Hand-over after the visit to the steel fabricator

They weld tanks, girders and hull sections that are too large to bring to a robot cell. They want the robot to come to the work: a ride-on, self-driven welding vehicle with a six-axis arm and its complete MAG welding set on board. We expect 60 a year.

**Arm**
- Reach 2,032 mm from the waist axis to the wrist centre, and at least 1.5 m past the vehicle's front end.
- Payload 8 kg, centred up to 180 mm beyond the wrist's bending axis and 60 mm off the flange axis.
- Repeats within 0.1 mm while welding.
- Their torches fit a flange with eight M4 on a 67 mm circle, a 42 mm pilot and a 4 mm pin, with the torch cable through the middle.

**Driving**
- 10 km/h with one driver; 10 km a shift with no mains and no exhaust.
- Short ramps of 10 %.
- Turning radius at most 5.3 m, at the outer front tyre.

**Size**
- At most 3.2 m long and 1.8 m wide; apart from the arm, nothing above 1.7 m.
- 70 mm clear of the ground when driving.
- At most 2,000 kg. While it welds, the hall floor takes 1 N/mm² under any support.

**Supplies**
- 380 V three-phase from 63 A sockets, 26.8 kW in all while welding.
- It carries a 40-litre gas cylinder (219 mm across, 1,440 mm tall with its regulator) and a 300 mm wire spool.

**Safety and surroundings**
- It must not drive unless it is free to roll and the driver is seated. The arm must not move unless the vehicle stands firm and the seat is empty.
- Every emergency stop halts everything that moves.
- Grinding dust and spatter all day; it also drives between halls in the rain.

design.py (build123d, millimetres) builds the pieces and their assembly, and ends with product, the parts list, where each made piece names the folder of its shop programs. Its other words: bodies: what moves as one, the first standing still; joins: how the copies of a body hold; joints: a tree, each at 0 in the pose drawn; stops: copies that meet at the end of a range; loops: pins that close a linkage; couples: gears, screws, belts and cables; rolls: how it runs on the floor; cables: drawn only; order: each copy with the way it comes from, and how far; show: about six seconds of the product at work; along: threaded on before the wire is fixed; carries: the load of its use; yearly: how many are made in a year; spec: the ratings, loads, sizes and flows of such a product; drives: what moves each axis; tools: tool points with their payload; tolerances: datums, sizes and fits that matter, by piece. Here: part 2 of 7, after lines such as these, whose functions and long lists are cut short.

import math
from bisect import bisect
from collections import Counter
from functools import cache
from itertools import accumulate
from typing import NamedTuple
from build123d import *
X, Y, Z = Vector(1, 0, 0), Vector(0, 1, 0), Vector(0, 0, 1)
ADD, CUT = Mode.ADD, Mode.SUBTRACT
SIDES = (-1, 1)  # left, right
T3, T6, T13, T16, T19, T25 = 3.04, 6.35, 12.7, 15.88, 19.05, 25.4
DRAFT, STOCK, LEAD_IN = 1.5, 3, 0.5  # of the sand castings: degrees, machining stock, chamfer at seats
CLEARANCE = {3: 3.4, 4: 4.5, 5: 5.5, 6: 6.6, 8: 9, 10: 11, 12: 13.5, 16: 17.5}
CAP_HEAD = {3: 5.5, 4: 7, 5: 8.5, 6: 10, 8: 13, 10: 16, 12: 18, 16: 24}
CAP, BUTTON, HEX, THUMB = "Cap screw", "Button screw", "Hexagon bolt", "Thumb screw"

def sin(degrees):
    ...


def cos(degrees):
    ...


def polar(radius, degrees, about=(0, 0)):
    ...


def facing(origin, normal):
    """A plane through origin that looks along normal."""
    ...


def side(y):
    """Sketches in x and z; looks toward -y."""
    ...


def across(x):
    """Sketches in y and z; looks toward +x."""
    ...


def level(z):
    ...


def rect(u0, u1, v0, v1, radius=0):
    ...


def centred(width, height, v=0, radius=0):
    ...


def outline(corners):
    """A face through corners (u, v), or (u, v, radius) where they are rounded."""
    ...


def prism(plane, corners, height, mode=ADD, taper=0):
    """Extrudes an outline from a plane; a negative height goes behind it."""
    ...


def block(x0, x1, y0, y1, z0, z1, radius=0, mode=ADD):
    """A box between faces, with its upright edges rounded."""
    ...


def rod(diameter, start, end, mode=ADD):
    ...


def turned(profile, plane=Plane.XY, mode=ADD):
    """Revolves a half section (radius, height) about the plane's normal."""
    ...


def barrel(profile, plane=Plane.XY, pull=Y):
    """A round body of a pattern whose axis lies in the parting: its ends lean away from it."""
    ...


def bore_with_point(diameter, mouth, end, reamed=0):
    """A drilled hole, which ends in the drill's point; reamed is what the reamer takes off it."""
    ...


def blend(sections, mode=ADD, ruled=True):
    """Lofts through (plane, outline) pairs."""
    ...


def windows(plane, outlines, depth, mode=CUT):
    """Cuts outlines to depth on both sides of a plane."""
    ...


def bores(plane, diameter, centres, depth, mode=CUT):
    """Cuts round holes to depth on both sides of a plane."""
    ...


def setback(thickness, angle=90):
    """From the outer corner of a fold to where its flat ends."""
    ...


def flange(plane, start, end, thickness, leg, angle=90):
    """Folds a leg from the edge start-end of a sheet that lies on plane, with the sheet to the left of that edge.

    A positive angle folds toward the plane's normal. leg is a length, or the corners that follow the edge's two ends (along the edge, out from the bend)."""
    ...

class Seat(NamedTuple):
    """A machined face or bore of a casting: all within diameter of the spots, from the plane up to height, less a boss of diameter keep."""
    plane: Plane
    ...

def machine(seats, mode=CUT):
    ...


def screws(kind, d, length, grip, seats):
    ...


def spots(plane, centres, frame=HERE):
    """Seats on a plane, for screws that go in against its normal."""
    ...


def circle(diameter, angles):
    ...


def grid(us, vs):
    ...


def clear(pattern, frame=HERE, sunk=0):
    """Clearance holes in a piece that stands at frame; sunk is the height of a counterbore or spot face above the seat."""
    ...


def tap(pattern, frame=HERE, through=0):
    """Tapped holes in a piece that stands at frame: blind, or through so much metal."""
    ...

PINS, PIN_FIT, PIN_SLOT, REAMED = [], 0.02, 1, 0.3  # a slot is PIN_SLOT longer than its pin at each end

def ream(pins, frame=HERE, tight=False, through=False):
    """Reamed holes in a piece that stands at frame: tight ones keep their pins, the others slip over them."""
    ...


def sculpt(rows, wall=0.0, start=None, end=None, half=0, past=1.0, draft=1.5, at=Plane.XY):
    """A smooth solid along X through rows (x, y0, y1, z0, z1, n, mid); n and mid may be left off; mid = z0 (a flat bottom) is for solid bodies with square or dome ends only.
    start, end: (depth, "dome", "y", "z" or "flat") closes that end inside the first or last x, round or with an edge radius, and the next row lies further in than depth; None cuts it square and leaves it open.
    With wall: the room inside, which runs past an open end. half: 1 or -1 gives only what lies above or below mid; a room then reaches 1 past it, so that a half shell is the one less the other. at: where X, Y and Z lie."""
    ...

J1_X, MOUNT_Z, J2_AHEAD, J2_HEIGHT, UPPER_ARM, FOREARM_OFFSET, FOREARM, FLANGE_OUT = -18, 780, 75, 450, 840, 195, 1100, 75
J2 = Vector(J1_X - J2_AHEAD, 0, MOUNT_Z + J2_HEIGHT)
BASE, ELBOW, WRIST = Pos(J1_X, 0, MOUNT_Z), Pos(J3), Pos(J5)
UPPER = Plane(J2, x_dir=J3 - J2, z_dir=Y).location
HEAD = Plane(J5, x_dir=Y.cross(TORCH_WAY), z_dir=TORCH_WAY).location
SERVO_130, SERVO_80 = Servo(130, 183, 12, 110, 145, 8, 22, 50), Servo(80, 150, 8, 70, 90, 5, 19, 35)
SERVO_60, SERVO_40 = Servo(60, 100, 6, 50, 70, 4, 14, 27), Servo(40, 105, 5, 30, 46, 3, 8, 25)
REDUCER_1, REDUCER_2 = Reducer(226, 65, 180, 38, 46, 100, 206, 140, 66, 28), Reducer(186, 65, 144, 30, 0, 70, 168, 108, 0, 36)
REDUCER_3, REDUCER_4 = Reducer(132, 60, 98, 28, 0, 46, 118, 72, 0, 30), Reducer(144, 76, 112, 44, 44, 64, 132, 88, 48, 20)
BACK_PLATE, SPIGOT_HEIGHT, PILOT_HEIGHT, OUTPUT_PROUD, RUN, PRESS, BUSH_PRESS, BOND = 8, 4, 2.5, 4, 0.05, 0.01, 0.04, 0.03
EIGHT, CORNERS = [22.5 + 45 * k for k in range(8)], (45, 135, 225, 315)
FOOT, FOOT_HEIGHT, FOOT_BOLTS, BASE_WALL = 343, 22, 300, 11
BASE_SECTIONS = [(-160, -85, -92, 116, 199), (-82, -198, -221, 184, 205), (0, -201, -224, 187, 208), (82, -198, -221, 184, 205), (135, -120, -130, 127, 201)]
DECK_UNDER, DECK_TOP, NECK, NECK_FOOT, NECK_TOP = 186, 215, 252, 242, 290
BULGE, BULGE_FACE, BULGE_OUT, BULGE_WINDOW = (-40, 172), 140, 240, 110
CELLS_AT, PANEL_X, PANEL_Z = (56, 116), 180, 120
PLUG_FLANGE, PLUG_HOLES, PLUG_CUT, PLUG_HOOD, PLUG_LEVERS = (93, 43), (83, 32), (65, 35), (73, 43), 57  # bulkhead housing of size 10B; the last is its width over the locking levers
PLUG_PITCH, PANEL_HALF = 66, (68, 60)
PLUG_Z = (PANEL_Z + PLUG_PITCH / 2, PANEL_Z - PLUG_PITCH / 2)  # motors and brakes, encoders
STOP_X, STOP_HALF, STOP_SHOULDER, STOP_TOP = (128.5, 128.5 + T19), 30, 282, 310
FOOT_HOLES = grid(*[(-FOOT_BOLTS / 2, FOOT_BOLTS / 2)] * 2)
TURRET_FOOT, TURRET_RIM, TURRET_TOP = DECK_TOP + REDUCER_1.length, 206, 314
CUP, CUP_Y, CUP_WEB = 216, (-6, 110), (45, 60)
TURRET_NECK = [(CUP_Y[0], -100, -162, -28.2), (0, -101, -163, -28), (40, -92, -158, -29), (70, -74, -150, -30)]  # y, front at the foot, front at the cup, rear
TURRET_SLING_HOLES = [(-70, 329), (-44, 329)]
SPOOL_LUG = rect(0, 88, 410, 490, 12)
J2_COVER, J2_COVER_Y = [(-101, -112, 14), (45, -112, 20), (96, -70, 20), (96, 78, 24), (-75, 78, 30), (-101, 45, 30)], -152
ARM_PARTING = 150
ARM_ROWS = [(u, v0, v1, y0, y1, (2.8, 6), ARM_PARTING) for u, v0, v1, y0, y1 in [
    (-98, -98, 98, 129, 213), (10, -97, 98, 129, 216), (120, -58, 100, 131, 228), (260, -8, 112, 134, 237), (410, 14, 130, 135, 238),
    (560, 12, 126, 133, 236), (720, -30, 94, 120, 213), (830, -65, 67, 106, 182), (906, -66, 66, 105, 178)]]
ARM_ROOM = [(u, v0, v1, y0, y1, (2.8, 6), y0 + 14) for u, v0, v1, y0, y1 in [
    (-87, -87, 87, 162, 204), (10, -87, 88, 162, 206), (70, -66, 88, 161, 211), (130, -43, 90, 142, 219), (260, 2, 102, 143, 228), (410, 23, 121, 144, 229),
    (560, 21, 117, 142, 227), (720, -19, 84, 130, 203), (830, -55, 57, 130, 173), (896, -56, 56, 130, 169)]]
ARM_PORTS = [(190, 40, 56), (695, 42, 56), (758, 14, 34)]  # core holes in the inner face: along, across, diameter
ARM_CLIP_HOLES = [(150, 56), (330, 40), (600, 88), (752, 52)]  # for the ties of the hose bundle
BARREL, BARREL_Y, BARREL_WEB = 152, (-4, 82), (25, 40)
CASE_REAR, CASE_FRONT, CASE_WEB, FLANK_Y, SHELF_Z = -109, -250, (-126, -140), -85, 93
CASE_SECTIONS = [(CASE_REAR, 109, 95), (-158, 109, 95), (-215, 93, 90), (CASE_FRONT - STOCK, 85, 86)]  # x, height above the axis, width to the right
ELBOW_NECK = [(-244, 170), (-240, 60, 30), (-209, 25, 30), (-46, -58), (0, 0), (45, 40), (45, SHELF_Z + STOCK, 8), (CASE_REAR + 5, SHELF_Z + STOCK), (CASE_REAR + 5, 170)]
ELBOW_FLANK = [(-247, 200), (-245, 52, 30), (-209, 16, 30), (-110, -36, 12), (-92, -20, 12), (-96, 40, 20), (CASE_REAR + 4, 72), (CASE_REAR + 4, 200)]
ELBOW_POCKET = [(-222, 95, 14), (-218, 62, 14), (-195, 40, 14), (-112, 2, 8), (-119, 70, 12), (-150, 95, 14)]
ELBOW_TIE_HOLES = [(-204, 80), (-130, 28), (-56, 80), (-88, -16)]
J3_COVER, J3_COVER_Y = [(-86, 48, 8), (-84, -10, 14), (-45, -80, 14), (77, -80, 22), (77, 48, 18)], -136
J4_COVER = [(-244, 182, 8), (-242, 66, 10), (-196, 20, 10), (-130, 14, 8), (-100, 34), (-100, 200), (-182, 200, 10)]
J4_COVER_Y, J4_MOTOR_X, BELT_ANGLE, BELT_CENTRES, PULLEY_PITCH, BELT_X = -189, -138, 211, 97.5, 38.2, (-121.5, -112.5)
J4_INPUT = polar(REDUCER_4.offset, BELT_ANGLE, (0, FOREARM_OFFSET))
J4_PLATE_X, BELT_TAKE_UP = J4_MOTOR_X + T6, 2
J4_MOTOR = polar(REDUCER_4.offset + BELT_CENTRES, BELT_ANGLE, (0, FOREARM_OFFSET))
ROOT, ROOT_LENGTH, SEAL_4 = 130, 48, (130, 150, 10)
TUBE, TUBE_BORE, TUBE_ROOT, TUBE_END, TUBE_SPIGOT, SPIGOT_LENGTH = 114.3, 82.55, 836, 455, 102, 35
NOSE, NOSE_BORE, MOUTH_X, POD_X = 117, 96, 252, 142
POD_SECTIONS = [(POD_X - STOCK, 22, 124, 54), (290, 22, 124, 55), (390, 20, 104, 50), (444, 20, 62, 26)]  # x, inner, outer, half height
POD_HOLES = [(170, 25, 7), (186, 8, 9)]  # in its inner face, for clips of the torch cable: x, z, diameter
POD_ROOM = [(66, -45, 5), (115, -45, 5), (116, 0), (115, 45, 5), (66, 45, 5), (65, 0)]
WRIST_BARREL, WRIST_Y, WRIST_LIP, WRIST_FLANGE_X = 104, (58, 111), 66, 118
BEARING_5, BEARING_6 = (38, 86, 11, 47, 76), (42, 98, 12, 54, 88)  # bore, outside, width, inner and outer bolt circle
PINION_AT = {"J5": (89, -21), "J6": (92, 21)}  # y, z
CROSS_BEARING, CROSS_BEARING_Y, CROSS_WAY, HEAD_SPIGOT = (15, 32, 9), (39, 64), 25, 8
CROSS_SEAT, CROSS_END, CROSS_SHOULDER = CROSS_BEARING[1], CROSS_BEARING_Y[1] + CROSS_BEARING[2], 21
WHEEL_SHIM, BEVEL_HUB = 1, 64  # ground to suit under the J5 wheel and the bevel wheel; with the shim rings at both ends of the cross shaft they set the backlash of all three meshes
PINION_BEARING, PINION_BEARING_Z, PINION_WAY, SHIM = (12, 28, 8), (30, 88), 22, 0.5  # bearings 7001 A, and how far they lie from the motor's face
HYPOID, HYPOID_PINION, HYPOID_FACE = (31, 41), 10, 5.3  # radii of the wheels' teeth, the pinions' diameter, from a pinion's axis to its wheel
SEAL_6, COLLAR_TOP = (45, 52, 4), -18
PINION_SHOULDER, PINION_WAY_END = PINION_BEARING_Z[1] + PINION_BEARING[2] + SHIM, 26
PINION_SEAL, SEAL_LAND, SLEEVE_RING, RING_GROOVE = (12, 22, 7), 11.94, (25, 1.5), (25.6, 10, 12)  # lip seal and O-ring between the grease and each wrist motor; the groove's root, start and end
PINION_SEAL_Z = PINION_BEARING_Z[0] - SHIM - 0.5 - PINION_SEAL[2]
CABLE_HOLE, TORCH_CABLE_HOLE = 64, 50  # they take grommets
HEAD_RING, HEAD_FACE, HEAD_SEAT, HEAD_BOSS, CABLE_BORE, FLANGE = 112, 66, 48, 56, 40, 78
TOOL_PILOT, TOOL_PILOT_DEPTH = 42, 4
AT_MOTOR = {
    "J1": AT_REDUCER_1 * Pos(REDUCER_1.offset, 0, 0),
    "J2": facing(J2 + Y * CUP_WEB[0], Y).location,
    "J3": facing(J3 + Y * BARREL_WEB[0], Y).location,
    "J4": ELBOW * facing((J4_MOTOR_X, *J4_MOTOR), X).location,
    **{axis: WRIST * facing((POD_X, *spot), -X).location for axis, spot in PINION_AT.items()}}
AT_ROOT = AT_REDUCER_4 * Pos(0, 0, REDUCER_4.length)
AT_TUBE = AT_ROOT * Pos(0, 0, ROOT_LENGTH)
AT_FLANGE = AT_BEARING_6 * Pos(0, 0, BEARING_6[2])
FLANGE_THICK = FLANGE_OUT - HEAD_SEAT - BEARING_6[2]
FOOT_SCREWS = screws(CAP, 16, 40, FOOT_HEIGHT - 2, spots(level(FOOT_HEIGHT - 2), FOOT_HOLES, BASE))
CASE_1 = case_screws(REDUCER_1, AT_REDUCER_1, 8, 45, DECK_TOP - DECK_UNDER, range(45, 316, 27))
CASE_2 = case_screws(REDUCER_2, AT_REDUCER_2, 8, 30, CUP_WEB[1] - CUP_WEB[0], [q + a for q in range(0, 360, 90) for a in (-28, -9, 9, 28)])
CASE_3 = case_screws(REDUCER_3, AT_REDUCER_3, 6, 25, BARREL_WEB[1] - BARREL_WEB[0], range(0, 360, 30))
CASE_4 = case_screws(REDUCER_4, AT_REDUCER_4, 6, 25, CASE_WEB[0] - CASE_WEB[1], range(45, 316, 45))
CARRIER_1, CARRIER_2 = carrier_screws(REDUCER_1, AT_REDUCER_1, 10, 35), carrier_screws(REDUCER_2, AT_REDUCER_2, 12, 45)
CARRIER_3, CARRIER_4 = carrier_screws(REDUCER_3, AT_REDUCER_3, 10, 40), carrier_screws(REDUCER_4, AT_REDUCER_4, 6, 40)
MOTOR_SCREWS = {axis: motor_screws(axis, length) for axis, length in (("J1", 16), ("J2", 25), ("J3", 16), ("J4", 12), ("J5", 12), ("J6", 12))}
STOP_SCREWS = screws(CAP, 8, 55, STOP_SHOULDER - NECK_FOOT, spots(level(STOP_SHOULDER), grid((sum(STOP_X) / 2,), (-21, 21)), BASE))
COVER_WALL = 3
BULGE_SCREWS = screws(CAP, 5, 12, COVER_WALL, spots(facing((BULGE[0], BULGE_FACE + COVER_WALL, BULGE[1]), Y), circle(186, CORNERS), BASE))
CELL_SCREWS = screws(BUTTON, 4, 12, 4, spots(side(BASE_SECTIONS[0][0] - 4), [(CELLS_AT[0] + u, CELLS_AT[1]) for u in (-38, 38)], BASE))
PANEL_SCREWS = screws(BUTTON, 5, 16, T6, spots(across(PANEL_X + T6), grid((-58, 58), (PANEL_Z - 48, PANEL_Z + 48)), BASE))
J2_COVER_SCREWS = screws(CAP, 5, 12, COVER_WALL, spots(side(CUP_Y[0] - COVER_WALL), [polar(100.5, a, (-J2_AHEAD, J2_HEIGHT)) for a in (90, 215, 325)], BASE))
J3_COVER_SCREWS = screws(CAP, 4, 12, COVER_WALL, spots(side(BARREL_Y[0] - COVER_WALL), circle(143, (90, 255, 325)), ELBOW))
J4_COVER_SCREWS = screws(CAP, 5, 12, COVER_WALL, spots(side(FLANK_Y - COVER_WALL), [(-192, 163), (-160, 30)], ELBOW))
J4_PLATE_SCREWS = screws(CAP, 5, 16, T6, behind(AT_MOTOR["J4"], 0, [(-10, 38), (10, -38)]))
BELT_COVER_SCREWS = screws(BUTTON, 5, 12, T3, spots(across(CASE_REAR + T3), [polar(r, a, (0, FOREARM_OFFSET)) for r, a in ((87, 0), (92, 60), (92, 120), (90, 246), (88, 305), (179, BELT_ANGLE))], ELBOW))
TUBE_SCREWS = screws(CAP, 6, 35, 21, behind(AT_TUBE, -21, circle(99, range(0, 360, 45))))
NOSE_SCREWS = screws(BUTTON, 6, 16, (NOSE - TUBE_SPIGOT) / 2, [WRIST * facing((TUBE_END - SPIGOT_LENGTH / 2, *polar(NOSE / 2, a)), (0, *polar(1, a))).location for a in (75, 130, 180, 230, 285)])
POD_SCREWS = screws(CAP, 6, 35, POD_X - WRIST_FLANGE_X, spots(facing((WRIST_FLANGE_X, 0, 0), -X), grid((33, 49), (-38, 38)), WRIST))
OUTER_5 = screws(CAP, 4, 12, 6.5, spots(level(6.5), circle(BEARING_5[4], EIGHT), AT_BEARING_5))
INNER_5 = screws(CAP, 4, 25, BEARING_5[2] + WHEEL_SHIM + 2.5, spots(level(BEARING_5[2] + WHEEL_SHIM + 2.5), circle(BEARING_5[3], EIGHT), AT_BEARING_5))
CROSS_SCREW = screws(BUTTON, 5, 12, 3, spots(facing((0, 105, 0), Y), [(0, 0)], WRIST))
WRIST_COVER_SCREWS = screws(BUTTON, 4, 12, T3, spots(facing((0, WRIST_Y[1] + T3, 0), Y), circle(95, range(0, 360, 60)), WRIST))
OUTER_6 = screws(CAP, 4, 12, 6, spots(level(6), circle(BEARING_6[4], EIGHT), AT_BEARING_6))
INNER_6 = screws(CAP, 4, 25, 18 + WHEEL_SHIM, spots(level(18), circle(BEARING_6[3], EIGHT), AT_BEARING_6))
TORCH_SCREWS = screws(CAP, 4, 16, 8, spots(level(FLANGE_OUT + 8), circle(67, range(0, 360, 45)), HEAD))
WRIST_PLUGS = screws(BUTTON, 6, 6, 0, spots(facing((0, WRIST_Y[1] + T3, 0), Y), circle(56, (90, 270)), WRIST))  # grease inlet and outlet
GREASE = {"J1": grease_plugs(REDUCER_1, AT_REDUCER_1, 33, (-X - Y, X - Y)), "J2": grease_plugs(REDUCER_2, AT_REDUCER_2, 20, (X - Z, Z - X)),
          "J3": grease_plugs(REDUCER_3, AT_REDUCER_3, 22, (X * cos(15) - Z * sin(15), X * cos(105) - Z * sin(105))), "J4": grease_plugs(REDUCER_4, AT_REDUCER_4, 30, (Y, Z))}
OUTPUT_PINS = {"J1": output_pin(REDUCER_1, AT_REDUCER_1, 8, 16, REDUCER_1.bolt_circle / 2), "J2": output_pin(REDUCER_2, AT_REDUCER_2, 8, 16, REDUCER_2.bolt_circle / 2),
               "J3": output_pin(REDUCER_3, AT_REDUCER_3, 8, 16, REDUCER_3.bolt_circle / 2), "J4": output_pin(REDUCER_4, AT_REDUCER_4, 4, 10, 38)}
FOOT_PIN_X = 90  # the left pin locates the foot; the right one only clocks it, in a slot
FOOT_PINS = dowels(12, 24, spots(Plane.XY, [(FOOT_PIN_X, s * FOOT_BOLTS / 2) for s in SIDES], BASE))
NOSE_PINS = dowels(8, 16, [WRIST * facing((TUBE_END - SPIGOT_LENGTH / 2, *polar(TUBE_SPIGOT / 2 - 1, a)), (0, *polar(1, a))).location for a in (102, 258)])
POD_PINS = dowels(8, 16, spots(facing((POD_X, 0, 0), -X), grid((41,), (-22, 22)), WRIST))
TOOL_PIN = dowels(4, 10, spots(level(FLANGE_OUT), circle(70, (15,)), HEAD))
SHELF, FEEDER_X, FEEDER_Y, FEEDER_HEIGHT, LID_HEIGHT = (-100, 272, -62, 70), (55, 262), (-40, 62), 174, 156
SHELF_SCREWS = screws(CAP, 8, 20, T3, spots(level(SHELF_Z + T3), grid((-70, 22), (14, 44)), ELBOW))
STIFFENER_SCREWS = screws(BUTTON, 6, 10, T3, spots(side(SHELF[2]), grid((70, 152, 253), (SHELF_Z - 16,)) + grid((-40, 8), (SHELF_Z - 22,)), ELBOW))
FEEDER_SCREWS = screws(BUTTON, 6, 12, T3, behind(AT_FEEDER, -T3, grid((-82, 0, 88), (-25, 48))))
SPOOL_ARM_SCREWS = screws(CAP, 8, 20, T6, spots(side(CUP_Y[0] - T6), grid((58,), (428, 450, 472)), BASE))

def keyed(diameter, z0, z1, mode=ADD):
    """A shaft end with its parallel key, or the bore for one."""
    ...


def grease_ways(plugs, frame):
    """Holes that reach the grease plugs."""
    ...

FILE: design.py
@cache
def make_hypoid_pinion():
    """z runs from the motor's face toward the wheel. Its collar lies between two angular contact bearings, which take all of the mesh's force off the motor; its hollow end is ground for the lip seal."""
    (bore, _, width), (rear, front), r = PINION_BEARING, PINION_BEARING_Z, HYPOID_PINION / 2
    journal, free, land = (bore + PRESS) / 2, bore / 2 - 0.1, SEAL_LAND / 2
    with BuildPart() as part:
        turned([(0, 4), (5.1, 4), (land, 6.5), (land, rear - 0.5), (journal, rear), (journal, rear + width), (8, rear + width), (8, front), (journal, front), (journal, front + width), (free, front + width + 1),
                (free, POD_X - HYPOID[1] + 1), (r, POD_X - HYPOID[1] + 3), (r, POD_X - 22), (0, POD_X - 22)])
        keyed(SERVO_40.shaft + BOND, 3, SERVO_40.stub + 1, CUT)
    return part.part


def make_cross_shaft():
    """Bevel pinion and its shaft; z runs along J5 from the wrist centre."""
    shoulder, journal, end = CROSS_BEARING_Y[0] - SHIM, CROSS_BEARING[0] / 2, CROSS_END + 2.5
    with BuildPart() as part:
        turned([(0, 27), (8.5, 27), (CROSS_SHOULDER / 2, 33.5), (CROSS_SHOULDER / 2, shoulder), (journal, shoulder), (journal, end), (0, end)])
        keyed(12, end, 101)
        tap(CROSS_SCREW, WRIST * facing((0, 0, 0), Y).location)
    return part.part


def make_bevel_wheel():
    """z runs along J6 from the wrist centre. Its sleeve parts the torch cable from the grease."""
    seat = HEAD_SEAT - WHEEL_SHIM
    with BuildPart() as part:
        turned([(CABLE_BORE / 2, COLLAR_TOP - 1), (SEAL_6[0] / 2 - 1, COLLAR_TOP - 1), (SEAL_6[0] / 2, COLLAR_TOP), (SEAL_6[0] / 2, 14), (26, 14), (27, 8.9), (36, 11.7), (36, 18), (BEVEL_HUB / 2, 22), (BEVEL_HUB / 2, seat), (BEARING_6[0] / 2 - RUN, seat), (BEARING_6[0] / 2 - RUN, HEAD_SEAT + 3), (CABLE_BORE / 2, HEAD_SEAT + 3)])
        tap(INNER_6, HEAD)
    return part.part


# ---------------------------------------------------------------- Castings: each has a body, a core with its prints (but for the wrist housing), and machined seats

def base_sections(inset):
    return [(side(y - math.copysign(inset, y) * (abs(y) > 100)), [(foot + 1.4 * inset, 10 + 1.1 * inset + abs(y) / 50), (rear - 1.4 * inset, 10 + 1.1 * inset + abs(y) / 50), (rear - 1.4 * inset, DECK_UNDER if inset else top, 10),
                                                               (front + 1.4 * inset, (DECK_UNDER if inset else top - 4), 10)]) for y, foot, front, rear, top in BASE_SECTIONS]


@cache
def base_body():
    half, lean = FOOT / 2, FOOT / 2 * sin(1)
    with BuildPart() as part:
        blend(base_sections(0))
        blend([(side(y), rect(-half + d, half - d, -STOCK - lean + d, FOOT_HEIGHT + lean - d, 3)) for y, d in ((-half, lean), (0, 0), (half, lean))])
        barrel([(0, 175), (130, 175), (156, 198), (NECK / 2 + 1, NECK_FOOT, 8), (NECK / 2, NECK_TOP + 2 * STOCK), (0, NECK_TOP + 2 * STOCK)])
        turned([(0, BULGE_FACE), (130, BULGE_FACE), (132, FOOT / 2), (0, FOOT / 2)], facing((BULGE[0], 0, BULGE[1]), Y), CUT)
        turned([(0, 0), (114, 0), (110, BULGE_FACE, 3), (0, BULGE_FACE)], facing((BULGE[0], 0, BULGE[1]), Y))
        blend([(side(y), rect(110, 160 - d, 180, NECK_FOOT + STOCK + 1 - d, 4)) for y, d in ((-34, 1), (0, 0), (34, 1))])  # pad of the stop
        prism(side(BASE_SECTIONS[0][0] - 1), [(-62, 192, 3), (-62, 180, 3), (6, 116, 6), (-52, 40, 3), (-52, 32, 3), (108, 32, 5), (108, 192, 5)], -4, CUT, taper=10)
        prism(side(BASE_SECTIONS[0][0] + 4), rect(CELLS_AT[0] - 47, CELLS_AT[0] + 35 + 12, CELLS_AT[1] - 42, CELLS_AT[1] + 42, 8), 4, taper=3)
    return part.part


@cache
def base_core():
    rim = REDUCER_1.outside / 2 - STOCK
    with BuildPart() as part:
        blend(base_sections(BASE_WALL))
        blend([(side(y), rect(-w, w, -45 + abs(y) / 30, 40)) for y, w in ((-120, 84), (-70, 146), (0, 148), (70, 146), (120, 84))])
        turned([(0, 150), (93, 150), (93, DECK_TOP + STOCK), (rim, DECK_TOP + STOCK, 3), (rim, NECK_TOP + 40), (0, NECK_TOP + 44)])
        block(-rim - 2, 0, -45, 45, 150, DECK_TOP + STOCK + 4, 8)
        turned([(0, 60), (BULGE_WINDOW / 2 + 3, 60), (BULGE_WINDOW / 2, BULGE_FACE + 30), (0, BULGE_FACE + 30)], facing((BULGE[0], 0, BULGE[1] - 46), Y))
        prism(side(-130), rect(CELLS_AT[0] - 30, CELLS_AT[0] + 28, CELLS_AT[1] - 32, CELLS_AT[1] + 32, 6), 55, taper=DRAFT)
        prism(across(150), centred(92, PLUG_PITCH + PLUG_CUT[1] + 4, PANEL_Z, 8), 40)
        blend([(side(y), rect(PANEL_X, 225 - d, PANEL_Z - PANEL_HALF[1] - 5 + d, PANEL_Z + PANEL_HALF[1] + 5 - d)) for y, d in ((-95, 3), (0, 0), (95, 3))])
    return part.part


@cache
def foot_cores():
    """They leave flat seats for the foot's screws."""
    with BuildPart() as part:
        for u, v in FOOT_HOLES:
            block(*sorted((u * 0.91, u * 1.3)), *sorted((v * 0.91, v * 1.3)), FOOT_HEIGHT - 2, FOOT_HEIGHT + 20, 13)
    return part.solids()


BASE_SEATS = [
    Seat(facing((0, 0, 0), -Z), 50, 10, ((-FOOT / 2 + 8, -FOOT / 2 + 8), (FOOT / 2 - 8, FOOT / 2 - 8))),
    Seat(facing((FOOT_PIN_X, FOOT_BOLTS / 2, FOOT_PINS.length / 2 + 1), -Z), FOOT_PINS.d + PIN_FIT, FOOT_PINS.length / 2 + 2, ((0, -PIN_SLOT), (0, PIN_SLOT))),
    Seat(level(NECK_TOP), NECK + 8, 10, keep=200),
    Seat(level(DECK_TOP), REDUCER_1.outside, 80, keep=160, mouth=NECK_TOP - DECK_TOP),
    Seat(level(NECK_FOOT), 26, 10, ((STOP_X[0] + 12.5, -34), (STOP_X[1] + 6, 34)))]


def make_base():
    with BuildPart() as part:
        add(base_body())
        add([base_core(), *foot_cores()], mode=CUT)
        machine(BASE_SEATS)
        clear(FOOT_SCREWS, BASE)
        clear(CASE_1, BASE)
        tap(PANEL_SCREWS, BASE, through=16)
        ream(FOOT_PINS._replace(seats=FOOT_PINS.seats[:1]), BASE)
        grease_ways(GREASE["J1"], BASE)
        for pattern in (STOP_SCREWS, BULGE_SCREWS, CELL_SCREWS):
            tap(pattern, BASE)
    return part.part


def cup_plane(y, way=1):
    return facing((-J2_AHEAD, y, J2_HEIGHT), Y * way)


@cache
def turret_body():
    near, far, seat = *CUP_Y, REDUCER_2.outside / 2 - STOCK
    with BuildPart() as part:
        barrel(rect(0, TURRET_RIM / 2 + STOCK, TURRET_FOOT - 5, TURRET_TOP))
        blend([(side(y), [(foot, 300), (rear, 300), (rear, 375), (front, 396), (foot, TURRET_TOP + 2)]) for y, foot, front, rear in TURRET_NECK])
        for height in (near, -near):
            prism(side(0), rect(-137, -90, NECK_TOP + 4, 378, 3), height, taper=3)  # rib that meets the stop
        for height in (-32, -near):
            prism(side(0), SPOOL_LUG, height, taper=DRAFT)
        turned([(0, near), (CUP / 2 - 0.4, near), (CUP / 2, 0), (CUP / 2 - 3, far, 5), (0, far)], cup_plane(0))
        turned([(0, far + 1), (seat, far + 1), (seat - 2, CUP_WEB[1] + STOCK, 4), (0, CUP_WEB[1] + STOCK)], cup_plane(0), CUT)
    return part.part


@cache
def turret_core():
    seat = REDUCER_2.outside / 2 - STOCK
    with BuildPart() as part:
        turned([(0, -45), (seat - 1, -45), (seat, 0), (seat - 1, CUP_WEB[0] - STOCK, 4), (0, CUP_WEB[0] - STOCK)], cup_plane(0))
    return part.part


TURRET_SEATS = [
    Seat(facing((0, 0, TURRET_FOOT), -Z), TURRET_RIM + 12, 8),
    Seat(facing((0, 0, NECK_TOP + 2), -Z), TURRET_RIM + 38.5, 16, keep=TURRET_RIM),
    Seat(facing((0, 0, TURRET_FOOT + SPIGOT_HEIGHT + 1), -Z), REDUCER_1.spigot, 8, mouth=SPIGOT_HEIGHT + 1),
    Seat(facing((0, 0, TURRET_TOP + 2), -Z), REDUCER_1.bore, 40),
    Seat(cup_plane(CUP_WEB[1]), REDUCER_2.outside, 58, mouth=CUP_Y[1] - CUP_WEB[1]),
    Seat(cup_plane(CUP_WEB[0] - STOCK - 1), SERVO_130.pilot, 25),
    Seat(cup_plane(CUP_WEB[0], -1), REDUCER_2.outside, 56)]


def make_turret():
    with BuildPart() as part:
        add(turret_body())
        add(turret_core(), mode=CUT)
        machine(TURRET_SEATS)
        clear(CASE_2, BASE)
        tap(MOTOR_SCREWS["J2"], BASE, through=CUP_WEB[1] - CUP_WEB[0])
        bores(side(0), 9, TURRET_SLING_HOLES, 120)
        tap(SPOOL_ARM_SCREWS, BASE, through=40)
        ream(OUTPUT_PINS["J1"], BASE, tight=True)
        grease_ways(GREASE["J2"], BASE)
        for pattern in (CARRIER_1, J2_COVER_SCREWS):
            tap(pattern, BASE)
    return part.part


ARM_PADS = [(0, CUP_WEB[1] + REDUCER_2.length, REDUCER_2), (UPPER_ARM, BARREL_WEB[1] + REDUCER_3.length, REDUCER_3)]


@cache
def upper_arm_body():
    with BuildPart() as part:
        add(sculpt(ARM_ROWS, start=(98, "z"), end=(66, "z")))
        for u, face, reducer in ARM_PADS:
            r = reducer.carrier / 2 + 2
            turned([(0, face - STOCK), (r, face - STOCK), (r + 1.5, ARM_PARTING - 4), (0, ARM_PARTING - 4)], Plane((u, 0, 0)))
        prism(level(230), [(*polar(44, a), 8) for a in range(0, 360, 72)], -66, CUT, taper=4)
    return part.part


@cache
def upper_arm_core():
    with BuildPart() as part:
        add(sculpt(ARM_ROOM, start=(87, "z"), end=(56, "z")))
        rod(104, (0, 0, 140), (0, 0, 230), CUT)
        for u, v, diameter in ARM_PORTS:
            turned([(0, 85), (diameter / 2 - 1, 85), (diameter / 2 + 0.5, 158), (0, 158)], Plane((u, v, 0)))
    return part.part


UPPER_ARM_SEATS = [seat for u, face, reducer in ARM_PADS for seat in (
    Seat(facing((u, 0, face), -Z), reducer.carrier + 8, face - 94),
    Seat(facing((u, 0, face + SPIGOT_HEIGHT + 1), -Z), reducer.spigot, 8, mouth=SPIGOT_HEIGHT + 1))]


def make_upper_arm():
    with BuildPart() as part:
        add(upper_arm_body())
        add(upper_arm_core(), mode=CUT)
        machine(UPPER_ARM_SEATS)
        tap(CARRIER_2, UPPER)
        tap(CARRIER_3, UPPER)
        for axis in ("J2", "J3"):
            ream(OUTPUT_PINS[axis], UPPER, tight=True)
        bores(level(ARM_PARTING), 9, ARM_CLIP_HOLES, 100)
    return part.part


def case_plane(x, way=-1):
    return facing((x, 0, FOREARM_OFFSET), X * way)


def case_section(top, right):
    z, left = FOREARM_OFFSET, FLANK_Y + 1
    return [(right, z - 42, 25), (right, z + 44, 25), (40, z + top - 2, 25), (0, z + top), (-36, z + top - 2, 25), (left, z + 46, 25), (left, z - 42, 25), (-44, z - 88, 25), (0, z - 90), (44, z - 88, 25)]


@cache
def elbow_body():
    near, far, seat = *BARREL_Y, REDUCER_3.outside / 2 - STOCK
    lobe = J4_MOTOR[1]
    with BuildPart() as part:
        blend([(across(x), case_section(top, right)) for x, top, right in CASE_SECTIONS])
        prism(side(0), ELBOW_NECK, -60, taper=DRAFT)
        prism(side(0), ELBOW_NECK, -near, taper=DRAFT)
        prism(side(0), ELBOW_FLANK, -FLANK_Y, taper=1)
        turned([(0, near), (BARREL / 2 + 0.6, near), (BARREL / 2 + 1, 0), (BARREL / 2 - 1, far, 4), (0, far)], facing((0, 0, 0), Y))
        blend([(side(y), rect(J4_PLATE_X - STOCK - d, CASE_REAR, lobe - low, lobe + high, 3)) for y, d, low, high in ((-60, 2, 50, 74), (-142, 0.6, 47, 47), (-166, 0, 34, 18))])
        turned([(0, far + 1), (seat, far + 1), (seat - 2, BARREL_WEB[1] + STOCK, 4), (0, BARREL_WEB[1] + STOCK)], facing((0, 0, 0), Y), CUT)
    return part.part


@cache
def elbow_core():
    seat = REDUCER_4.outside / 2 - STOCK
    with BuildPart() as part:
        turned([(0, CASE_REAR + 5), (76, CASE_REAR + 5), (76, CASE_WEB[0], 3), (27, CASE_WEB[0]), (27, CASE_WEB[1] - STOCK), (seat, CASE_WEB[1] - STOCK, 3), (seat, CASE_FRONT - 40), (0, CASE_FRONT - 42)], case_plane(0, 1))
        prism(Plane((CASE_REAR + 5, *J4_INPUT), x_dir=(0, cos(BELT_ANGLE), sin(BELT_ANGLE)), z_dir=X), rect(0, BELT_CENTRES + 26, -26, 26, 25), CASE_WEB[0] + 1 - CASE_REAR - 5)
        blend([(side(y), [(CASE_REAR, SHELF_Z), (70 - d, SHELF_Z), (70 - d, 125 - d), (CASE_REAR + 40 - d, 135), (CASE_REAR + 40 - d, 325 - d), (CASE_REAR, 325 - d)]) for y, d in ((-180, 4), (0, 0), (110, 3))])
        block(CASE_REAR, CASE_REAR + 12, -180, FLANK_Y + 2, 66, SHELF_Z + 1)
        turned([(0, CASE_FRONT - STOCK), (112, CASE_FRONT - STOCK), (110, CASE_FRONT - 40), (0, CASE_FRONT - 42)], case_plane(0, 1))
    return part.part


@cache
def elbow_pocket():
    """A second core, which lightens the neck and takes the harness."""
    with BuildPart() as part:
        prism(side(-70), ELBOW_POCKET, -120)
        prism(side(50), ELBOW_POCKET, -45, taper=DRAFT)
        turned([(0, 60), (15, 60), (14, 110), (0, 110)], facing((-180, 0, 66), -Y))
    return part.part


@cache
def elbow_motor_core():
    seat = REDUCER_3.outside / 2 - STOCK
    with BuildPart() as part:
        turned([(0, -40), (seat - 1, -40), (seat, 0), (seat - 1, BARREL_WEB[0] - STOCK, 4), (0, BARREL_WEB[0] - STOCK)], facing((0, 0, 0), Y))
    return part.part


ELBOW_SEATS = [
    Seat(case_plane(CASE_FRONT), 200, 6, keep=120),
    Seat(case_plane(CASE_FRONT + SEAL_4[2]), SEAL_4[1], 12, keep=110, mouth=SEAL_4[2]),
    Seat(case_plane(CASE_WEB[1]), REDUCER_4.outside, 104, keep=44),
    Seat(side(FLANK_Y - 6), 20, 80, ((J4_PLATE_X - 12, J4_MOTOR[1] - 50), (J4_PLATE_X - 10, J4_MOTOR[1] + 52))),
    Seat(facing((CASE_WEB[0] + 2, *J4_MOTOR), -X), SERVO_60.pilot, 18),
    Seat(facing((0, BARREL_WEB[1], 0), Y), REDUCER_3.outside, 62, mouth=BARREL_Y[1] - BARREL_WEB[1]),
    Seat(facing((0, BARREL_WEB[0] - STOCK - 1, 0), Y), SERVO_80.pilot, 25),
    Seat(facing((0, BARREL_WEB[0], 0), -Y), REDUCER_3.outside, 34)]


def make_elbow_housing():
    with BuildPart() as part:
        add(elbow_body())
        add([elbow_core(), elbow_pocket(), elbow_motor_core()], mode=CUT)
        machine(ELBOW_SEATS)
        rod(22.5, (CASE_WEB[0] + 2, *J4_INPUT), (CASE_WEB[1] - 1, *J4_INPUT), CUT)
        bores(side(0), 9, ELBOW_TIE_HOLES, 120)
        clear(CASE_3, ELBOW)
        clear(CASE_4, ELBOW)
        for axis in ("J3", "J4"):
            grease_ways(GREASE[axis], ELBOW)
        tap(MOTOR_SCREWS["J3"], ELBOW, through=BARREL_WEB[1] - BARREL_WEB[0])
        for pattern in (J4_PLATE_SCREWS, J3_COVER_SCREWS, J4_COVER_SCREWS, BELT_COVER_SCREWS, SHELF_SCREWS):
            tap(pattern, ELBOW)
    return part.part


@cache
def nose_body():
    r = NOSE / 2
    with BuildPart() as part:
        barrel(rect(0, r, MOUTH_X - 1, TUBE_END + STOCK + 1), across(0), Z)
        blend([(across(x), [(y0 + 1.5, -h, 9), (y1 - 1.5, -h, 9), (y1, 0), (y1 - 1.5, h, 9), (y0 + 1.5, h, 9), (y0, 0)]) for x, y0, y1, h in POD_SECTIONS])
        prism(side(130), [(POD_X - 10, -60), (POD_X - STOCK + 1.3, -60), (POD_X - STOCK, 0), (POD_X - STOCK + 1.3, 60), (POD_X - 10, 60)], 120, CUT)
    return part.part


@cache
def nose_core():
    r = NOSE_BORE / 2
    with BuildPart() as part:
        turned([(0, MOUTH_X + 8), (r, MOUTH_X + 8, 12), (r, TUBE_END + 40), (0, TUBE_END + 42)], across(0))
        blend([(across(x), [(-r + 2, -24, 14), (-20, -44, 14), (19, -44, 3), (19, 44, 3), (-20, 44, 14), (-r + 2, 24, 14)]) for x in (MOUTH_X - 35, MOUTH_X + 30)])
        prism(across(POD_X - 35), POD_ROOM, 165)
        blend([(across(x), rect(20, y, -h, h, 10)) for x, y, h in ((262, 112, 40), (300, 111, 40), (388, 92, 36))])
    return part.part


NOSE_SEATS = [
    Seat(facing((POD_X, 0, 0), -X), 24, 6, ((24, -52), (122, 52))),
    Seat(across(TUBE_END), NOSE + 30, 8, keep=80),
    Seat(across(TUBE_END - SPIGOT_LENGTH - 1), TUBE_SPIGOT, 40, keep=60, mouth=SPIGOT_LENGTH + 1)]


def make_forearm_nose():
    with BuildPart() as part:
        add(nose_body())
        add(nose_core(), mode=CUT)
        machine(NOSE_SEATS)
        clear(NOSE_SCREWS, WRIST)
        tap(POD_SCREWS, WRIST)
        ream(NOSE_PINS, WRIST, tight=True, through=True)
        ream(POD_PINS, WRIST, tight=True)
        for x, z, diameter in POD_HOLES:
            bore_with_point(diameter, (x, POD_SECTIONS[0][1], z), (x, POD_SECTIONS[0][1] + 10, z))
    return part.part


@cache
def wrist_body():
    r, (inner, outer), parting = WRIST_BARREL / 2, WRIST_Y, 62
    shape = [(-r - 1, r + 1, r + 0.9), (-r - 1, -r - 1, r + 0.9), (20, -r - 1, 80), (60, -47, 80), (POD_X, -47), (POD_X, 47), (60, 47, 80), (20, r + 1, 80)]
    with BuildPart() as part:
        for y in (inner - STOCK, outer + STOCK):
            prism(side(parting), shape, parting - y, taper=DRAFT)
        for y in POD_SECTIONS[0][1:3]:
            prism(side(parting), rect(WRIST_FLANGE_X - STOCK, POD_X + STOCK + 2, -55, 55, 4), parting - y, taper=1)
        turned([(0, WRIST_LIP + STOCK), (BEARING_5[1] / 2 - 5, WRIST_LIP + STOCK, 4), (BEARING_5[1] / 2 - STOCK, 125), (0, 125)], facing((0, 0, 0), Y), CUT)
        prism(side(outer + STOCK), rect(60, 112, -9, 9, 8.5), 10, CUT, taper=5)
    return part.part


WRIST_SEATS = [
    Seat(facing((0, WRIST_Y[1], 0), Y), WRIST_BARREL + 12, 6),
    Seat(facing((0, WRIST_LIP, 0), Y), BEARING_5[1], 50, mouth=WRIST_Y[1] - WRIST_LIP),
    Seat(facing((0, WRIST_Y[0] - STOCK - 1, 0), Y), HEAD_BOSS + 10, 14),
    Seat(side(WRIST_Y[0]), 24, 6, ((-48, -48), (98, 48))),
    Seat(side(WRIST_Y[0]), 24, 40, ((WRIST_FLANGE_X - 13, -60), (WRIST_FLANGE_X - 12, 60))),
    Seat(across(POD_X), 24, 8, ((24, -52), (122, 52))),
    *[Seat(facing((POD_X - 3, *spot), X), SERVO_40.pilot, 5) for spot in PINION_AT.values()],
    *[Seat(facing((POD_X - PINION_SHOULDER, *spot), X), PINION_BEARING[1], PINION_SHOULDER - 1, mouth=PINION_SHOULDER - 3, bored=True) for spot in PINION_AT.values()]]


def make_wrist_housing():
    with BuildPart() as part:
        add(wrist_body())
        machine(WRIST_SEATS)
        for spot in PINION_AT.values():
            bore_with_point(PINION_WAY, (POD_X, *spot), (PINION_WAY_END, *spot))
        clear(POD_SCREWS, WRIST)
        ream(POD_PINS, WRIST)
        tap(OUTER_5, WRIST, through=WRIST_LIP - WRIST_Y[0])
        for pattern in (MOTOR_SCREWS["J5"], MOTOR_SCREWS["J6"], WRIST_COVER_SCREWS):
            tap(pattern, WRIST)
    return part.part


@cache
def head_body():
    r, boss = HEAD_RING / 2, HEAD_BOSS / 2 + STOCK
    with BuildPart() as part:
        barrel([(0, COLLAR_TOP - 1), (30, COLLAR_TOP - 1), (32, -3), (38, -1), (44, 6), (45, 32, 4), (r, 36, 4), (r, HEAD_FACE + STOCK + 1), (0, HEAD_FACE + STOCK + 1)], pull=X)
        barrel([(0, 22), (15, 22), (17, 32), (boss - 4, 34), (boss, 38), (boss, WRIST_LIP + HEAD_SPIGOT + STOCK), (0, WRIST_LIP + HEAD_SPIGOT + STOCK)], facing((0, 0, 0), Y), X)
    return part.part


@cache
def head_core():
    with BuildPart() as part:
        turned([(0, -46), (SEAL_6[0] / 2 + 1.5, -45), (SEAL_6[0] / 2 + 1.5, 7), (37.5, 7, 1), (37.5, HEAD_SEAT + STOCK), (BEARING_6[1] / 2 - STOCK, HEAD_SEAT + STOCK, 3), (BEARING_6[1] / 2 - STOCK, 95), (0, 97)])
    return part.part


HEAD_SEATS = [
    Seat(level(HEAD_FACE), HEAD_RING + 8, 8),
    Seat(level(HEAD_SEAT), BEARING_6[1], 20, mouth=HEAD_FACE - HEAD_SEAT),
    Seat(facing((0, WRIST_LIP + HEAD_SPIGOT, 0), Y), HEAD_BOSS + 12, 6),
    Seat(facing((0, WRIST_LIP, 0), Y), HEAD_BOSS + 22, 10, keep=BEARING_5[0] - RUN / 2),  # leaves the spigot that centres the head in the J5 bearing
    Seat(facing((0, WRIST_Y[0] - 1, 0), Y), HEAD_BOSS + 40, 12, keep=HEAD_BOSS),
    Seat(facing((0, CROSS_BEARING_Y[0], 0), Y), CROSS_SEAT, 36, mouth=WRIST_LIP + HEAD_SPIGOT - CROSS_BEARING_Y[0], bored=True),
    Seat(facing((0, 0, COLLAR_TOP + SEAL_6[2]), -Z), SEAL_6[1], 8)]


def make_wrist_head():
    with BuildPart() as part:
        add(head_body())
        add(head_core(), mode=CUT)
        machine(HEAD_SEATS)
        rod(CROSS_WAY, (0, WRIST_LIP, 0), (0, 10, 0), CUT)
        tap(INNER_5, HEAD)
        tap(OUTER_6, HEAD)
    return part.part


# ---------------------------------------------------------------- Turned and cut pieces of the arm

ROOT_PROFILE = [(30, SPIGOT_HEIGHT + 1), (REDUCER_4.spigot / 2, SPIGOT_HEIGHT + 1), (REDUCER_4.spigot / 2, LEAD_IN), (REDUCER_4.spigot / 2 + LEAD_IN, 0), (ROOT / 2 - 1, 0), (ROOT / 2, 1), (ROOT / 2, ROOT_LENGTH - 4),
                (ROOT / 2 - 4, ROOT_LENGTH), (42.5 - RUN / 2, ROOT_LENGTH), (42.5 - RUN / 2, ROOT_LENGTH + 3.5), (42, ROOT_LENGTH + 4), (30, ROOT_LENGTH + 4)]
TUBE_LENGTH = TUBE_ROOT - TUBE_END
TUBE_PROFILE = [(TUBE_BORE / 2, 5), (42.5, 5), (42.5, LEAD_IN), (42.5 + LEAD_IN, 0), (TUBE / 2, 0), (TUBE / 2, TUBE_LENGTH), (TUBE_SPIGOT / 2 - RUN / 2, TUBE_LENGTH),
                (TUBE_SPIGOT / 2 - RUN / 2, TUBE_LENGTH + SPIGOT_LENGTH - 1), (TUBE_SPIGOT / 2 - 1, TUBE_LENGTH + SPIGOT_LENGTH), (TUBE_BORE / 2, TUBE_LENGTH + SPIGOT_LENGTH)]
FLANGE_PROFILE = [(CABLE_BORE / 2 - 1, -4), (BEARING_6[0] / 2 - RUN / 2 - LEAD_IN, -4), (BEARING_6[0] / 2 - RUN / 2, -3.5), (BEARING_6[0] / 2 - RUN / 2, 0), (32, 0), (32, 1), (FLANGE / 2, 1),
                  (FLANGE / 2, FLANGE_THICK - LEAD_IN), (FLANGE / 2 - LEAD_IN, FLANGE_THICK), (TOOL_PILOT / 2 + LEAD_IN, FLANGE_THICK), (TOOL_PILOT / 2, FLANGE_THICK - LEAD_IN),
                  (TOOL_PILOT / 2, FLANGE_THICK - TOOL_PILOT_DEPTH), (CABLE_BORE / 2 - 1, FLANGE_THICK - TOOL_PILOT_DEPTH)]
CROSS_SPACER_LENGTH = CROSS_BEARING_Y[1] - CROSS_BEARING_Y[0] - CROSS_BEARING[2]
SPACER_RADII, OUTER_SPACER_RADII = (CROSS_BEARING[0] / 2 + 0.05, CROSS_SHOULDER / 2), (CROSS_SEAT / 2 - 2.5, CROSS_SEAT / 2 - 0.1)
SLEEVE_RADII, SLEEVE_BORE, SLEEVE_END = (11.5, PINION_BEARING[1] / 2 - 0.1), 19, PINION_BEARING_Z[0] - SHIM

# From the motor's pilot to the shim that clamps the outer rings; it carries the lip seal
SLEEVE_PROFILE = [(SLEEVE_BORE / 2, PILOT_HEIGHT), (SLEEVE_RADII[1], PILOT_HEIGHT), (SLEEVE_RADII[1], SLEEVE_END - LEAD_IN), (SLEEVE_RADII[1] - LEAD_IN, SLEEVE_END), (PINION_SEAL[1] / 2 + 0.3, SLEEVE_END),
                  (PINION_SEAL[1] / 2, SLEEVE_END - 0.9), (PINION_SEAL[1] / 2, PINION_SEAL_Z), (SLEEVE_BORE / 2, PINION_SEAL_Z)]
PINION_SPACER_PROFILE = rect(*SLEEVE_RADII, PINION_BEARING_Z[0] + PINION_BEARING[2], PINION_BEARING_Z[1])  # matched to the pinion's collar, so the bearings keep their preload


def make_forearm_root():
    with BuildPart() as part:
        turned(ROOT_PROFILE)
        tap(CARRIER_4, AT_ROOT)
        clear(TUBE_SCREWS, AT_ROOT, sunk=ROOT_LENGTH)
        ream(OUTPUT_PINS["J4"], AT_ROOT, tight=True)
    return part.part


def make_forearm_tube():
    with BuildPart() as part:
        turned(TUBE_PROFILE)
        tap(TUBE_SCREWS, AT_TUBE)
        tap(NOSE_SCREWS, AT_TUBE, through=11)
        ream(NOSE_PINS, AT_TUBE, tight=True, through=True)
    return part.part


def make_tool_flange():
    with BuildPart() as part:
        turned(FLANGE_PROFILE)
        clear(INNER_6, AT_FLANGE, sunk=FLANGE_THICK)
        tap(TORCH_SCREWS, AT_FLANGE, through=FLANGE_THICK)
        ream(TOOL_PIN, AT_FLANGE, tight=True)
    return part.part


def make_cross_spacer():
    with BuildPart() as part:
        turned(rect(*SPACER_RADII, 0, CROSS_SPACER_LENGTH))
    return part.part


def make_outer_cross_spacer():
    with BuildPart() as part:
        turned(rect(*OUTER_SPACER_RADII, 0, CROSS_SPACER_LENGTH))
    return part.part


def wheel_shim(bearing, outside, stock):
    """Lies on the inner ring of a crossed roller bearing, round the wheel's pilot; stock is what is ground off each face."""
    with BuildPart() as part:
        turned(rect(bearing[0] / 2 + 0.15, outside / 2, -stock, WHEEL_SHIM + stock))
        bores(Plane.XY, CLEARANCE[4], circle(bearing[3], EIGHT), 3)
    return part.part


def make_j5_wheel_shim(stock=0):
    return wheel_shim(BEARING_5, HEAD_BOSS, stock)


def make_bevel_wheel_shim(stock=0):
    return wheel_shim(BEARING_6, BEVEL_HUB, stock)


def make_pinion_sleeve():
    with BuildPart() as part:
        turned(SLEEVE_PROFILE)
        turned(rect(RING_GROOVE[0] / 2, PINION_BEARING[1] / 2, *RING_GROOVE[1:]), mode=CUT)
    return part.part


def make_pinion_spacer():
    with BuildPart() as part:
        turned(PINION_SPACER_PROFILE)
    return part.part


def make_motor_plate():
    """Carries the J4 motor; its slots lie along the belt, and tension it"""
    r = CLEARANCE[J4_PLATE_SCREWS.d] / 2
    with BuildPart() as part:
        prism(Plane.XY, rect(-SERVO_60.square / 2, SERVO_60.square / 2, -46, 46, 8), T6)
        bores(Plane.XY, SERVO_60.pilot + 0.2, [(0, 0)], 10)
        for seat in J4_PLATE_SCREWS.seats:
            windows(Plane((AT_MOTOR["J4"].inverse() * seat).position, x_dir=polar(1, BELT_ANGLE)), [rect(-r - BELT_TAKE_UP, r + BELT_TAKE_UP, -r, r, r)], 10)
        tap(MOTOR_SCREWS["J4"], AT_MOTOR["J4"], through=T6)
    return part.part


def make_wrist_cover():
    """Bedded in flange sealant, as are the two motors: the wrist's gears run in grease."""
    with BuildPart() as part:
        rod(WRIST_BARREL, (0, WRIST_Y[1], 0), (0, WRIST_Y[1] + T3, 0))
        clear(WRIST_COVER_SCREWS, WRIST)
        tap(WRIST_PLUGS, WRIST, through=T3)
    return part.part


def make_belt_cover():
    z, (y, lobe) = FOREARM_OFFSET, J4_MOTOR
    with BuildPart() as part:
        prism(across(CASE_REAR), [(94, z - 42, 25), (94, z + 44, 25), (40, z + 106, 25), (-36, z + 106, 25), (-84, z + 46, 25), (-84, z, 6), (y - 40, lobe + 30, 20), (y - 40, lobe - 36, 10), (-88, lobe - 36, 6), (-88, z - 92, 6), (44, z - 92, 25)], T3)
        bores(case_plane(CASE_REAR), TORCH_CABLE_HOLE, [(0, 0)], 10)
        clear(BELT_COVER_SCREWS, ELBOW)
    return part.part


def make_connector_panel():
    with BuildPart() as part:
        prism(across(PANEL_X), centred(2 * PANEL_HALF[0], 2 * PANEL_HALF[1], PANEL_Z, 6), T6)
        windows(across(PANEL_X), [centred(*PLUG_CUT, z, 3) for z in PLUG_Z], 10)
        clear(PANEL_SCREWS, BASE)
        tap(PLUG_SCREWS, BASE, through=T6)
    return part.part


def make_waist_stop():
    """Meets the turret's rib three degrees past each end of J1's range"""
    with BuildPart() as part:
        half = [(STOP_HALF, NECK_FOOT), (STOP_HALF, STOP_SHOULDER), (9.5, STOP_SHOULDER, 3), (9.5, STOP_TOP, 3)]
        prism(across(STOP_X[0]), half + [(-y, *rest) for y, *rest in half[::-1]], T19)
        clear(STOP_SCREWS, BASE)
    return part.part


PLUG_SCREWS = screws(CAP, 4, 12, 6, spots(across(PANEL_X + T6 + 6), [(a * PLUG_HOLES[0] / 2, z + b * PLUG_HOLES[1] / 2) for z in PLUG_Z for a, b in grid(SIDES, SIDES)], BASE))
COVER_DRAFT, WELL_DEPTH = 1, 170


# ---------------------------------------------------------------- Moulded covers: each is its outside less the room in it

def screw_wells(pattern, frame, corners=None, wall=0):
    """Wells that take a cover's screws down to its rim, or with wall the plastic round them. Near the cover's side they open into a channel."""
    for seat in pattern.seats:
        plane, reach = Plane(frame.inverse() * seat), 0
        if corners:
            spot, shape = Vector(plane.origin.X, plane.origin.Z), outline(corners)
            gap, nearest, _ = shape.outer_wire().distance_to_with_closest_points(spot)
            way, reach = nearest - spot, 40 * (gap < 25 and shape.is_inside(spot))
            plane = Plane(plane.origin, x_dir=(way.X, 0, way.Y), z_dir=plane.z_dir)
        r = CAP_HEAD[pattern.d] / 2 + 1 + wall + WELL_DEPTH * math.tan(math.radians(COVER_DRAFT))
        prism(plane.offset(WELL_DEPTH), rect(-r, r + reach, -r, r, r), -WELL_DEPTH - bool(wall) * (pattern.grip + 2), CUT, taper=COVER_DRAFT)
    if not wall:
        clear(pattern, frame)


def hood(corners, y0, y1, edge, inset=0):
    face = side(y0) * outline(corners)
    with BuildPart() as part:
        extrude(offset(face, -inset, mode=Mode.PRIVATE).face() if inset else face, y0 - y1 - inset, dir=-Y, taper=COVER_DRAFT)
        fillet(part.faces().sort_by(Axis.Y)[0].edges(), edge - inset)
    return part.part


def motor_cover(corners, rim, y0, y1, edge, pattern, frame, entry):
    with BuildPart() as outside:
        add(hood(corners, y0, y1, edge))
        turned([(0, 0), (rim / 2, 0), (rim / 2 - 0.2, COVER_WALL), (0, COVER_WALL)], side(y0))
        screw_wells(pattern, frame, corners)
    with BuildPart() as room:
        add(hood(corners, y0, y1, edge, COVER_WALL))
        screw_wells(pattern, frame, corners, COVER_WALL)
        prism(across(60), [(y0, entry - 14), (y0, entry + 14), (y0 - 34, entry + 12, 11), (y0 - 34, entry - 12, 11)], 60)  # cable entry
    return outside.part, room.part


def shoulder_cover():
    return motor_cover(J2_COVER, CUP - 2, CUP_Y[0], J2_COVER_Y, 13, J2_COVER_SCREWS, Pos(J2), entry=-28)


def elbow_cover():
    return motor_cover(J3_COVER, BARREL, BARREL_Y[0], J3_COVER_Y, 7.5, J3_COVER_SCREWS, ELBOW, entry=0)


def roll_motor_cover():
    """Faceted hood over the J4 motor; the belt cover closes its rear."""
    crown = [(-226, 160, 8), (-224, 84, 10), (-188, 52, 10), (-134, 46, 8), (-100, 62), (-100, 180), (-178, 180, 10)]
    shrunk = lambda corners, by: [(u + by * (u < -170), v + (by if v < 100 else -by), *r) for u, v, *r in corners]
    with BuildPart() as outside:
        blend([(side(FLANK_Y), J4_COVER), (side(J4_COVER_Y + 16), shrunk(J4_COVER, 1.6)), (side(J4_COVER_Y), crown)])
        prism(level(0), [(CASE_REAR - 0.5, FLANK_Y + 1), (CASE_REAR - 2.5, J4_COVER_Y - 1), (0, J4_COVER_Y - 1), (0, FLANK_Y + 1)], 220, CUT)
        screw_wells(J4_COVER_SCREWS, ELBOW, J4_COVER)
    with BuildPart() as room:
        blend([(side(FLANK_Y), shrunk(J4_COVER, COVER_WALL)), (side(J4_COVER_Y + 18), shrunk(J4_COVER, COVER_WALL + 1.6)), (side(J4_COVER_Y + COVER_WALL), shrunk(crown, COVER_WALL / 2))])
        screw_wells(J4_COVER_SCREWS, ELBOW, J4_COVER, COVER_WALL)
    return outside.part, room.part


def base_cover():
    r, depth, plane = 128, BULGE_OUT - BULGE_FACE, facing((BULGE[0], BULGE_FACE, BULGE[1]), Y)
    dome = lambda t: [(0, 0), (r - t, 0), (r - 4 - t, 42 - t / 2, 30 - t), (62 - t / 3, depth - 8 - t, 40 - t), (42 - t, depth - 8 - t), (38 - t / 2, depth - t, 4 - t), (0, depth - t)]
    with BuildPart() as outside:
        turned(dome(0), plane)
        screw_wells(BULGE_SCREWS, BASE)
    with BuildPart() as room:
        turned(dome(COVER_WALL), plane)
        screw_wells(BULGE_SCREWS, BASE, wall=COVER_WALL)
    return outside.part, room.part


def hollowed(outside, room):
    with BuildPart() as part:
        add(outside)
        add(room, mode=CUT)
    return part.part


def make_shoulder_cover():
    return hollowed(*shoulder_cover())


def make_elbow_cover():
    return hollowed(*elbow_cover())


def make_roll_motor_cover():
    return hollowed(*roll_motor_cover())


def make_base_cover():
    return hollowed(*base_cover())


# ---------------------------------------------------------------- Brackets of the wire's way

def make_feeder_shelf():
    x0, x1, y0, y1 = SHELF
    top, back = level(SHELF_Z), setback(T3)
    with BuildPart() as part:
        prism(top, rect(x0, x1, y0 + back, y1 - back), T3)
        flange(top, (x0, y0 + back), (x1, y0 + back), T3, [(x1 - x0, 30, 5), (0, 36, 5)], -90)
        flange(top, (x1, y1 - back), (x0, y1 - back), T3, 14, 90)
        for pattern in (SHELF_SCREWS, FEEDER_SCREWS, STIFFENER_SCREWS):
            clear(pattern, ELBOW)
    return part.part


def make_shelf_stiffener():
    """Behind the shelf's near flange"""
    with BuildPart() as part:
        prism(side(SHELF[2] + T3 + T6), rect(-55, SHELF[1] - 4, SHELF_Z - 30, SHELF_Z - 4, 3), T6)
        tap(STIFFENER_SCREWS, ELBOW, through=T6)
    return part.part
